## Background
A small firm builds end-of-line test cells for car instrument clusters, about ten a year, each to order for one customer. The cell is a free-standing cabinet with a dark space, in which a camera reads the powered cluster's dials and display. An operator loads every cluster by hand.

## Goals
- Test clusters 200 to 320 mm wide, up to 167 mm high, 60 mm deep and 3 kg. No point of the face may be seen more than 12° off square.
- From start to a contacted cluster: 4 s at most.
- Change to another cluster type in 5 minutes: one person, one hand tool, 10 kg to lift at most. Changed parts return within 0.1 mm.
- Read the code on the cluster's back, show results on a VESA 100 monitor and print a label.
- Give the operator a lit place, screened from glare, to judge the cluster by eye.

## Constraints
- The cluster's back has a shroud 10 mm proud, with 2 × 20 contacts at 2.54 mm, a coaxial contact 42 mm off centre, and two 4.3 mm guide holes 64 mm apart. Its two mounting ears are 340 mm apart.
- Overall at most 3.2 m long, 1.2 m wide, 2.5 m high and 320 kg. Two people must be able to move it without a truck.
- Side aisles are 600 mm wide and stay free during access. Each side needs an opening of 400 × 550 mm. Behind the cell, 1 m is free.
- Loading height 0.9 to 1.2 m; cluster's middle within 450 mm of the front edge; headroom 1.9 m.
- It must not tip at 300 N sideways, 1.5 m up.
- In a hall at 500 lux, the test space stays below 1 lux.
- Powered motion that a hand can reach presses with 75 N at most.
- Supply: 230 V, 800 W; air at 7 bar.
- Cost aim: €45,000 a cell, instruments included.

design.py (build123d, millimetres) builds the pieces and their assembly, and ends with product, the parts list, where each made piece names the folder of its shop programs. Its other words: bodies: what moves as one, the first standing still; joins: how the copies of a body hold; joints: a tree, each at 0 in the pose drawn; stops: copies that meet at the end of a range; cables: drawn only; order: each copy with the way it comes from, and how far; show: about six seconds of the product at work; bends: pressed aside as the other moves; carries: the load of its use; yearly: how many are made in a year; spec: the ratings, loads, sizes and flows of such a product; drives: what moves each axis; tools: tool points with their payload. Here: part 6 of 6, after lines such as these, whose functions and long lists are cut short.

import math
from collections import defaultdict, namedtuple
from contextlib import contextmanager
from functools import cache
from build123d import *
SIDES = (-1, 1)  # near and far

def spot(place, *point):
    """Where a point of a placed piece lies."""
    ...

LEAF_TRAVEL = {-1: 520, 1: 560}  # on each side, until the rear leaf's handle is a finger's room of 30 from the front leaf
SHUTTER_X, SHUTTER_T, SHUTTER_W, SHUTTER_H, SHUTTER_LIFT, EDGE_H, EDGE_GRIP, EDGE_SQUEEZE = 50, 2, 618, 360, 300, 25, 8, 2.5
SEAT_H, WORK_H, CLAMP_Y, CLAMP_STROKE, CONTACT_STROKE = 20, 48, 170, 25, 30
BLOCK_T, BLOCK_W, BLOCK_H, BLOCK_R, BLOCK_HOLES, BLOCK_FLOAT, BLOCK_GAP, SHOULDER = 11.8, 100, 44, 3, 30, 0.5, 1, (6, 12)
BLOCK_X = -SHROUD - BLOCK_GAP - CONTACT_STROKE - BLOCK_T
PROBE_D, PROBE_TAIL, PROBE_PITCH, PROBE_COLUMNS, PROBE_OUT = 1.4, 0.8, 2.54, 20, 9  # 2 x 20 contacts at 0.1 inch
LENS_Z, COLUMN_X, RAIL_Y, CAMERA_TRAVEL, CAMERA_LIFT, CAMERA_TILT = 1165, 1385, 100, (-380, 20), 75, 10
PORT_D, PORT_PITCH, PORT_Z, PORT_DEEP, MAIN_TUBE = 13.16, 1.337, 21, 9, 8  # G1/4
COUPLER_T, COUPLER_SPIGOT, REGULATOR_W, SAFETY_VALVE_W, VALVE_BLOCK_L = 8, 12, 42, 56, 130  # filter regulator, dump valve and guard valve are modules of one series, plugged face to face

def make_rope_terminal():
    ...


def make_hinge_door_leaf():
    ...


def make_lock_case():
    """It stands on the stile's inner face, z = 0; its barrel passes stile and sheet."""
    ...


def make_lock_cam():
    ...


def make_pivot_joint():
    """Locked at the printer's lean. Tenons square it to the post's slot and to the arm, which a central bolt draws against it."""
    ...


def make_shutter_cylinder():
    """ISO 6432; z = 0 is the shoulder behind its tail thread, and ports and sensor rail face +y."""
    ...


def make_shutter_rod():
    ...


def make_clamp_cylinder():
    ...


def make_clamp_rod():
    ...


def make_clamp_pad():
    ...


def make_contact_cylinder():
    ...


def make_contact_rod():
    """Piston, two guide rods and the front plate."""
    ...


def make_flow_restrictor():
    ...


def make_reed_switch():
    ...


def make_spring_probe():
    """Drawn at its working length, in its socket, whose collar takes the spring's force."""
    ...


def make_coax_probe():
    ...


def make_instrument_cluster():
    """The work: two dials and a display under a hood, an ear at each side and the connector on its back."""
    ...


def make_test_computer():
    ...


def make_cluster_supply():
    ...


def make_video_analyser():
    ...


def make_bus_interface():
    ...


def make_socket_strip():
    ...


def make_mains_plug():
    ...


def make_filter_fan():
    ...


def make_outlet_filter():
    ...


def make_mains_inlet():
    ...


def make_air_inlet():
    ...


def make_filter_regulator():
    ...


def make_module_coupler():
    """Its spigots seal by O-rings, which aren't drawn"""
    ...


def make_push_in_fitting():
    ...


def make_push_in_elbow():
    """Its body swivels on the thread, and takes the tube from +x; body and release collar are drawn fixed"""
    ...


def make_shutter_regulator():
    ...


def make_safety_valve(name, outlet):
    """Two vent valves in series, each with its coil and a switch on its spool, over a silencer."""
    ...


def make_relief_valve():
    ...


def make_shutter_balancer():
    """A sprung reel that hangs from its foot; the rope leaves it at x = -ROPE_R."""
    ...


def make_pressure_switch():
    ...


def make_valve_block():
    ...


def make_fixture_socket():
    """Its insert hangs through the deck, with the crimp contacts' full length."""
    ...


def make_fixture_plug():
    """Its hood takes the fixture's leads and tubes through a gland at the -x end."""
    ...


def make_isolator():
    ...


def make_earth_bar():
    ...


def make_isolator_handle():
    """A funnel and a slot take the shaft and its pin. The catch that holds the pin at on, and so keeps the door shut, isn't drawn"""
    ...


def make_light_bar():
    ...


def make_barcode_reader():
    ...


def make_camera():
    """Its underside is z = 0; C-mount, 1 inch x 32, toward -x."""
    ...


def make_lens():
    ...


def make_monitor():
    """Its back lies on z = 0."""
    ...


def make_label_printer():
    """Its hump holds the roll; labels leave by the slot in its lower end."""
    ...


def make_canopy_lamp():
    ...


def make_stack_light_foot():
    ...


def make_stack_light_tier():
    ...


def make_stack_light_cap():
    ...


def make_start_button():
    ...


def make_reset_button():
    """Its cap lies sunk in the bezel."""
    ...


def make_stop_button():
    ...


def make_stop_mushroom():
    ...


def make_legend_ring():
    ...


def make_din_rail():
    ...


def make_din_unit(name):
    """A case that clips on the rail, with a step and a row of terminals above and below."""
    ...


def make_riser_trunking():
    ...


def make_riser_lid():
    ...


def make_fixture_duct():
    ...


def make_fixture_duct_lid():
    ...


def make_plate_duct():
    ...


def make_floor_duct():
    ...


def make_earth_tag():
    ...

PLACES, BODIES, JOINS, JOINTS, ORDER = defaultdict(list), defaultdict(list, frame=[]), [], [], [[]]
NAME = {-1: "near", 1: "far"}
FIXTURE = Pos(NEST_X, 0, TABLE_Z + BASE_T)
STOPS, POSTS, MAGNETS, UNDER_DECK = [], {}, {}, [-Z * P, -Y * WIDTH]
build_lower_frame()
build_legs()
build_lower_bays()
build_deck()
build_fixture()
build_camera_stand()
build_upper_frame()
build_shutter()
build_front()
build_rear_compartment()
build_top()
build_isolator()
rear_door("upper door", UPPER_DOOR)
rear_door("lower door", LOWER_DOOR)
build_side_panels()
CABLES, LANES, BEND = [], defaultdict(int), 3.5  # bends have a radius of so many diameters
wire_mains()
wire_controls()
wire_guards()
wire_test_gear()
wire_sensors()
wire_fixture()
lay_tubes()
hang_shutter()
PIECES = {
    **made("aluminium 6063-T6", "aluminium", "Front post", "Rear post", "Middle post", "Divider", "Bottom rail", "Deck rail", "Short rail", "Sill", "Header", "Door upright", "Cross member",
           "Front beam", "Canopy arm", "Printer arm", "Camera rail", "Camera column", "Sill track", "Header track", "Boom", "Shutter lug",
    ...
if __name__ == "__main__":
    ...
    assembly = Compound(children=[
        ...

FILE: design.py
        *[place * make_hinge_door_leaf() for place in PLACES["Hinge door leaf"]],  # Hinge door leaf
        *[place * make_lock_case() for place in PLACES["Lock case"]],  # Lock case
        *[place * make_lock_cam() for place in PLACES["Lock cam"]],  # Lock cam
        *[place * make_pivot_joint() for place in PLACES["Pivot joint"]],  # Pivot joint
        *[place * make_shutter_balancer() for place in PLACES["Shutter balancer"]],  # Shutter balancer
        *[place * make_rope_terminal() for place in PLACES["Rope terminal"]],  # Rope terminal
        *[place * make_shutter_cylinder() for place in PLACES["Shutter cylinder"]],  # Shutter cylinder
        *[place * make_shutter_rod() for place in PLACES["Shutter rod"]],  # Shutter rod
        *[place * make_clamp_cylinder() for place in PLACES["Clamp cylinder"]],  # Clamp cylinder
        *[place * make_clamp_rod() for place in PLACES["Clamp rod"]],  # Clamp rod
        *[place * make_clamp_pad() for place in PLACES["Clamp pad"]],  # Clamp pad
        *[place * make_contact_cylinder() for place in PLACES["Contact cylinder"]],  # Contact cylinder
        *[place * make_contact_rod() for place in PLACES["Contact rod"]],  # Contact rod
        *[place * make_flow_restrictor() for place in PLACES["Flow restrictor"]],  # Flow restrictor
        *[place * make_reed_switch() for place in PLACES["Clamp reed switch"]],  # Clamp reed switch
        *[place * make_reed_switch() for place in PLACES["Contact reed switch"]],  # Contact reed switch
        *[place * make_reed_switch() for place in PLACES["Shutter reed switch"]],  # Shutter reed switch
        *[place * make_spring_probe() for place in PLACES["Spring probe"]],  # Spring probe
        *[place * make_coax_probe() for place in PLACES["Coax probe"]],  # Coax probe
        *[place * make_instrument_cluster() for place in PLACES["Instrument cluster"]],  # Instrument cluster
        *[place * make_test_computer() for place in PLACES["Test computer"]],  # Test computer
        *[place * make_cluster_supply() for place in PLACES["Cluster supply"]],  # Cluster supply
        *[place * make_video_analyser() for place in PLACES["Video analyser"]],  # Video analyser
        *[place * make_bus_interface() for place in PLACES["Bus interface"]],  # Bus interface
        *[place * make_socket_strip() for place in PLACES["Socket strip"]],  # Socket strip
        *[place * make_mains_plug() for place in PLACES["Mains plug"]],  # Mains plug
        *[place * make_filter_fan() for place in PLACES["Filter fan"]],  # Filter fan
        *[place * make_outlet_filter() for place in PLACES["Outlet filter"]],  # Outlet filter
        *[place * make_mains_inlet() for place in PLACES["Mains inlet"]],  # Mains inlet
        *[place * make_earth_bar() for place in PLACES["Earth bar"]],  # Earth bar
        *[place * make_air_inlet() for place in PLACES["Air inlet"]],  # Air inlet
        *[place * make_filter_regulator() for place in PLACES["Filter regulator"]],  # Filter regulator
        *[place * make_safety_valve("Dump valve", COUPLER_SPIGOT) for place in PLACES["Dump valve"]],  # Dump valve
        *[place * make_safety_valve("Guard valve", PORT_D) for place in PLACES["Guard valve"]],  # Guard valve
        *[place * make_pressure_switch() for place in PLACES["Pressure switch"]],  # Pressure switch
        *[place * make_valve_block() for place in PLACES["Valve block"]],  # Valve block
        *[place * make_shutter_regulator() for place in PLACES["Shutter regulator"]],  # Shutter regulator
        *[place * make_relief_valve() for place in PLACES["Relief valve"]],  # Relief valve
        *[place * make_module_coupler() for place in PLACES["Module coupler"]],  # Module coupler
        *[place * make_push_in_fitting() for place in PLACES["Push-in fitting"]],  # Push-in fitting
        *[place * make_push_in_elbow() for place in PLACES["Push-in elbow"]],  # Push-in elbow
        *[place * make_fixture_socket() for place in PLACES["Fixture socket"]],  # Fixture socket
        *[place * make_fixture_plug() for place in PLACES["Fixture plug"]],  # Fixture plug
        *[place * make_isolator() for place in PLACES["Isolator"]],  # Isolator
        *[place * make_isolator_handle() for place in PLACES["Isolator handle"]],  # Isolator handle
        *[place * make_light_bar() for place in PLACES["Light bar"]],  # Light bar
        *[place * make_barcode_reader() for place in PLACES["Barcode reader"]],  # Barcode reader
        *[place * make_label_printer() for place in PLACES["Label printer"]],  # Label printer
        *[place * make_stack_light_foot() for place in PLACES["Stack light foot"]],  # Stack light foot
        *[place * make_stack_light_tier() for place in PLACES["Green tier"]],  # Green tier
        *[place * make_stack_light_tier() for place in PLACES["Yellow tier"]],  # Yellow tier
        *[place * make_stack_light_tier() for place in PLACES["Red tier"]],  # Red tier
        *[place * make_stack_light_cap() for place in PLACES["Stack light cap"]],  # Stack light cap
        *[place * make_camera() for place in PLACES["Camera"]],  # Camera
        *[place * make_lens() for place in PLACES["Lens"]],  # Lens
        *[place * make_monitor() for place in PLACES["Monitor"]],  # Monitor
        *[place * make_canopy_lamp() for place in PLACES["Canopy lamp"]],  # Canopy lamp
        *[place * make_start_button() for place in PLACES["Start button"]],  # Start button
        *[place * make_reset_button() for place in PLACES["Reset button"]],  # Reset button
        *[place * make_stop_button() for place in PLACES["Stop button"]],  # Stop button
        *[place * make_stop_mushroom() for place in PLACES["Stop mushroom"]],  # Stop mushroom
        *[place * make_legend_ring() for place in PLACES["Legend ring"]],  # Legend ring
        *[place * make_din_rail() for place in PLACES["DIN rail"]],  # DIN rail
        *[place * make_plate_duct() for place in PLACES["Plate duct"]],  # Plate duct
        *[place * make_floor_duct() for place in PLACES["Floor duct"]],  # Floor duct
        *[place * make_riser_trunking() for place in PLACES["Riser trunking"]],  # Riser trunking
        *[place * make_riser_lid() for place in PLACES["Riser lid"]],  # Riser lid
        *[place * make_fixture_duct() for place in PLACES["Fixture duct"]],  # Fixture duct
        *[place * make_fixture_duct_lid() for place in PLACES["Fixture duct lid"]],  # Fixture duct lid
        *[place * make_earth_tag() for place in PLACES["Earth tag"]],  # Earth tag
        *[place * make_din_unit("Mains filter") for place in PLACES["Mains filter"]],  # Mains filter
        *[place * make_din_unit("Breaker") for place in PLACES["Breaker"]],  # Breaker
        *[place * make_din_unit("Contactor") for place in PLACES["Contactor"]],  # Contactor
        *[place * make_din_unit("Control supply") for place in PLACES["Control supply"]],  # Control supply
        *[place * make_din_unit("Mains terminals") for place in PLACES["Mains terminals"]],  # Mains terminals
        *[place * make_din_unit("Controller") for place in PLACES["Controller"]],  # Controller
        *[place * make_din_unit("Safety relay") for place in PLACES["Safety relay"]],  # Safety relay
        *[place * make_din_unit("Network switch") for place in PLACES["Network switch"]],  # Network switch
        *[place * make_din_unit("Signal terminals") for place in PLACES["Signal terminals"]],  # Signal terminals
    ])

product = {
    "name": "Instrument cluster end-of-line test cell",
    "yearly": 10,
    "pieces": PIECES,
    "bodies": dict(BODIES),
    "joins": JOINS,
    "joints": JOINTS,
    "stops": STOPS,
    "bends": [["Sensing edge-1", "Deck-1"]],
    "drives": [
        # At 2.4 bar it pulls 41 N and pushes 48 N, less 10 N for its seals; the balancer carries the shutter's 22 N. At the relief valve's 2.6 bar it closes with 42 N
        {"joint": "shutter", "by": ["Shutter cylinder-1", "Shutter rod-1"], "rated": 31, "peak": 38, "speed": 200},
        *[{"joint": f"{NAME[s]} clamp", "by": [f"Clamp cylinder-{k}", f"Clamp rod-{k}"], "rated": 120, "peak": 120, "speed": 50} for k, s in enumerate(SIDES, 1)],
        {"joint": "contact slide", "by": ["Contact cylinder-1", "Contact rod-1"], "rated": 188, "peak": 188, "speed": 30},
    ],
    "tools": [{"on": "Probe block-1", "at": list(spot(FIXTURE, BLOCK_X + BLOCK_T + PROBE_OUT, 0, WORK_H)), "payload_kg": 0.5}],
    "carries": [{"on": ["Near nest-1", "Far nest-1"], "newtons": 30}],
    # Rails: 230 V 10 A from the inlet through isolator, breaker and filter to the terminals; 24 V 10 A from the control supply through the fused signal terminals;
    # 24 V 2 A behind the contactor for the valves and the relay board; 0 to 20 V from the cluster supply through the relay board, fused there at 3 A; 5 V 0.5 A made on that board.
    # The inlet's earth goes straight to the earth bar beside it, and from there to the floor and the earth terminals; the isolator stands on the frame, and keeps the lower door shut at on.
    # Floor, backplate, deck, frame and rear shelf each have an earth wire and a screw of their own. Each other cable is drawn as one sheath with all its cores
    # Safety relay, inputs: stop button, the chain of four leaf switches and shutter switch, each in two channels; sensing edge; reset button; the spool switches of both
    # vent valves and the contactor's mirror contact. All are wired straight to it; the controller only reads its state, and can't reset it.
    # Stop button, an open leaf or the sensing edge drop the contactor and both coils of the dump valve (4 W), and so all air and the cluster's supply, until the reset button is
    # pressed and let go; that starts nothing. The shutter's valve then vents both its chambers, and the balancer holds it so that a finger lifts it.
    # The guard valve (4 W), on two more safe outputs, is the only feed of clamps and slide, and is open only while the shutter switch sees the shutter shut; the edge is muted there.
    # Valve block (5 coils of 1 W): controller outputs, fed by the contactor. Pressure switch and start button: controller inputs, a cable each.
    # Shutter's reed switches and both light bars: a lead each to the signal terminals. Fan, lamp and stack light: 24 V from those terminals.
    # Fixture plug: the board's 40 lines to the 40 probes (22 lamps, speed, rev, fuel, temperature, the senders' own return, ignition, dimmer, CAN pair, LIN, 2 sense, 3 plus, 3 return);
    # 10 lines for six reed switches and two seat switches, to the controller's terminals; the analyser's coax to the coax probe; six tubes. 12 contacts are spare.
    # Loom and coax are drag-chain cables, for a radius of 7.5 diameters.
    # The controller closes the clamps only while both seat switches are pressed, and the slide only on closed clamps.
    # Camera and barcode reader: data and power from the network switch, which joins them and the controller to the computer.
    # Computer, monitor, printer, analyser and cluster supply: the socket strip. Bus interface and relay board: USB from the computer.
    "cables": CABLES,
    "order": ORDER[0],
    "show": [
        {"move": {"near front leaf": LEAF_TRAVEL[-1], "far front leaf": LEAF_TRAVEL[1]}, "seconds": 1},
        {"move": {"shutter": -SHUTTER_LIFT}, "seconds": 1.5},
        {"move": {"near clamp": CLAMP_STROKE, "far clamp": CLAMP_STROKE}, "seconds": 0.5},
        {"move": {"contact slide": CONTACT_STROKE}, "seconds": 1},
        {"move": {"near front leaf": 0, "far front leaf": 0}, "seconds": 0.7},
        {"move": {"near rear leaf": -LEAF_TRAVEL[-1], "camera travel": CAMERA_TRAVEL[0] / 2, "camera height": CAMERA_LIFT / 2, "camera tilt": -CAMERA_TILT / 4}, "seconds": 1},
        {"move": {"contact slide": 0, "near rear leaf": 0, "camera travel": 0, "camera height": 0, "camera tilt": 0}, "seconds": 1},
        {"move": {"near clamp": 0, "far clamp": 0}, "seconds": 0.5},
        {"move": {"shutter": 0}, "seconds": 1.5},
    ],
    "spec": {"grams": 260000, "volts": 230, "watts": 800, "mates": [["Monitor panel-1", "VESA 100"]]},
}
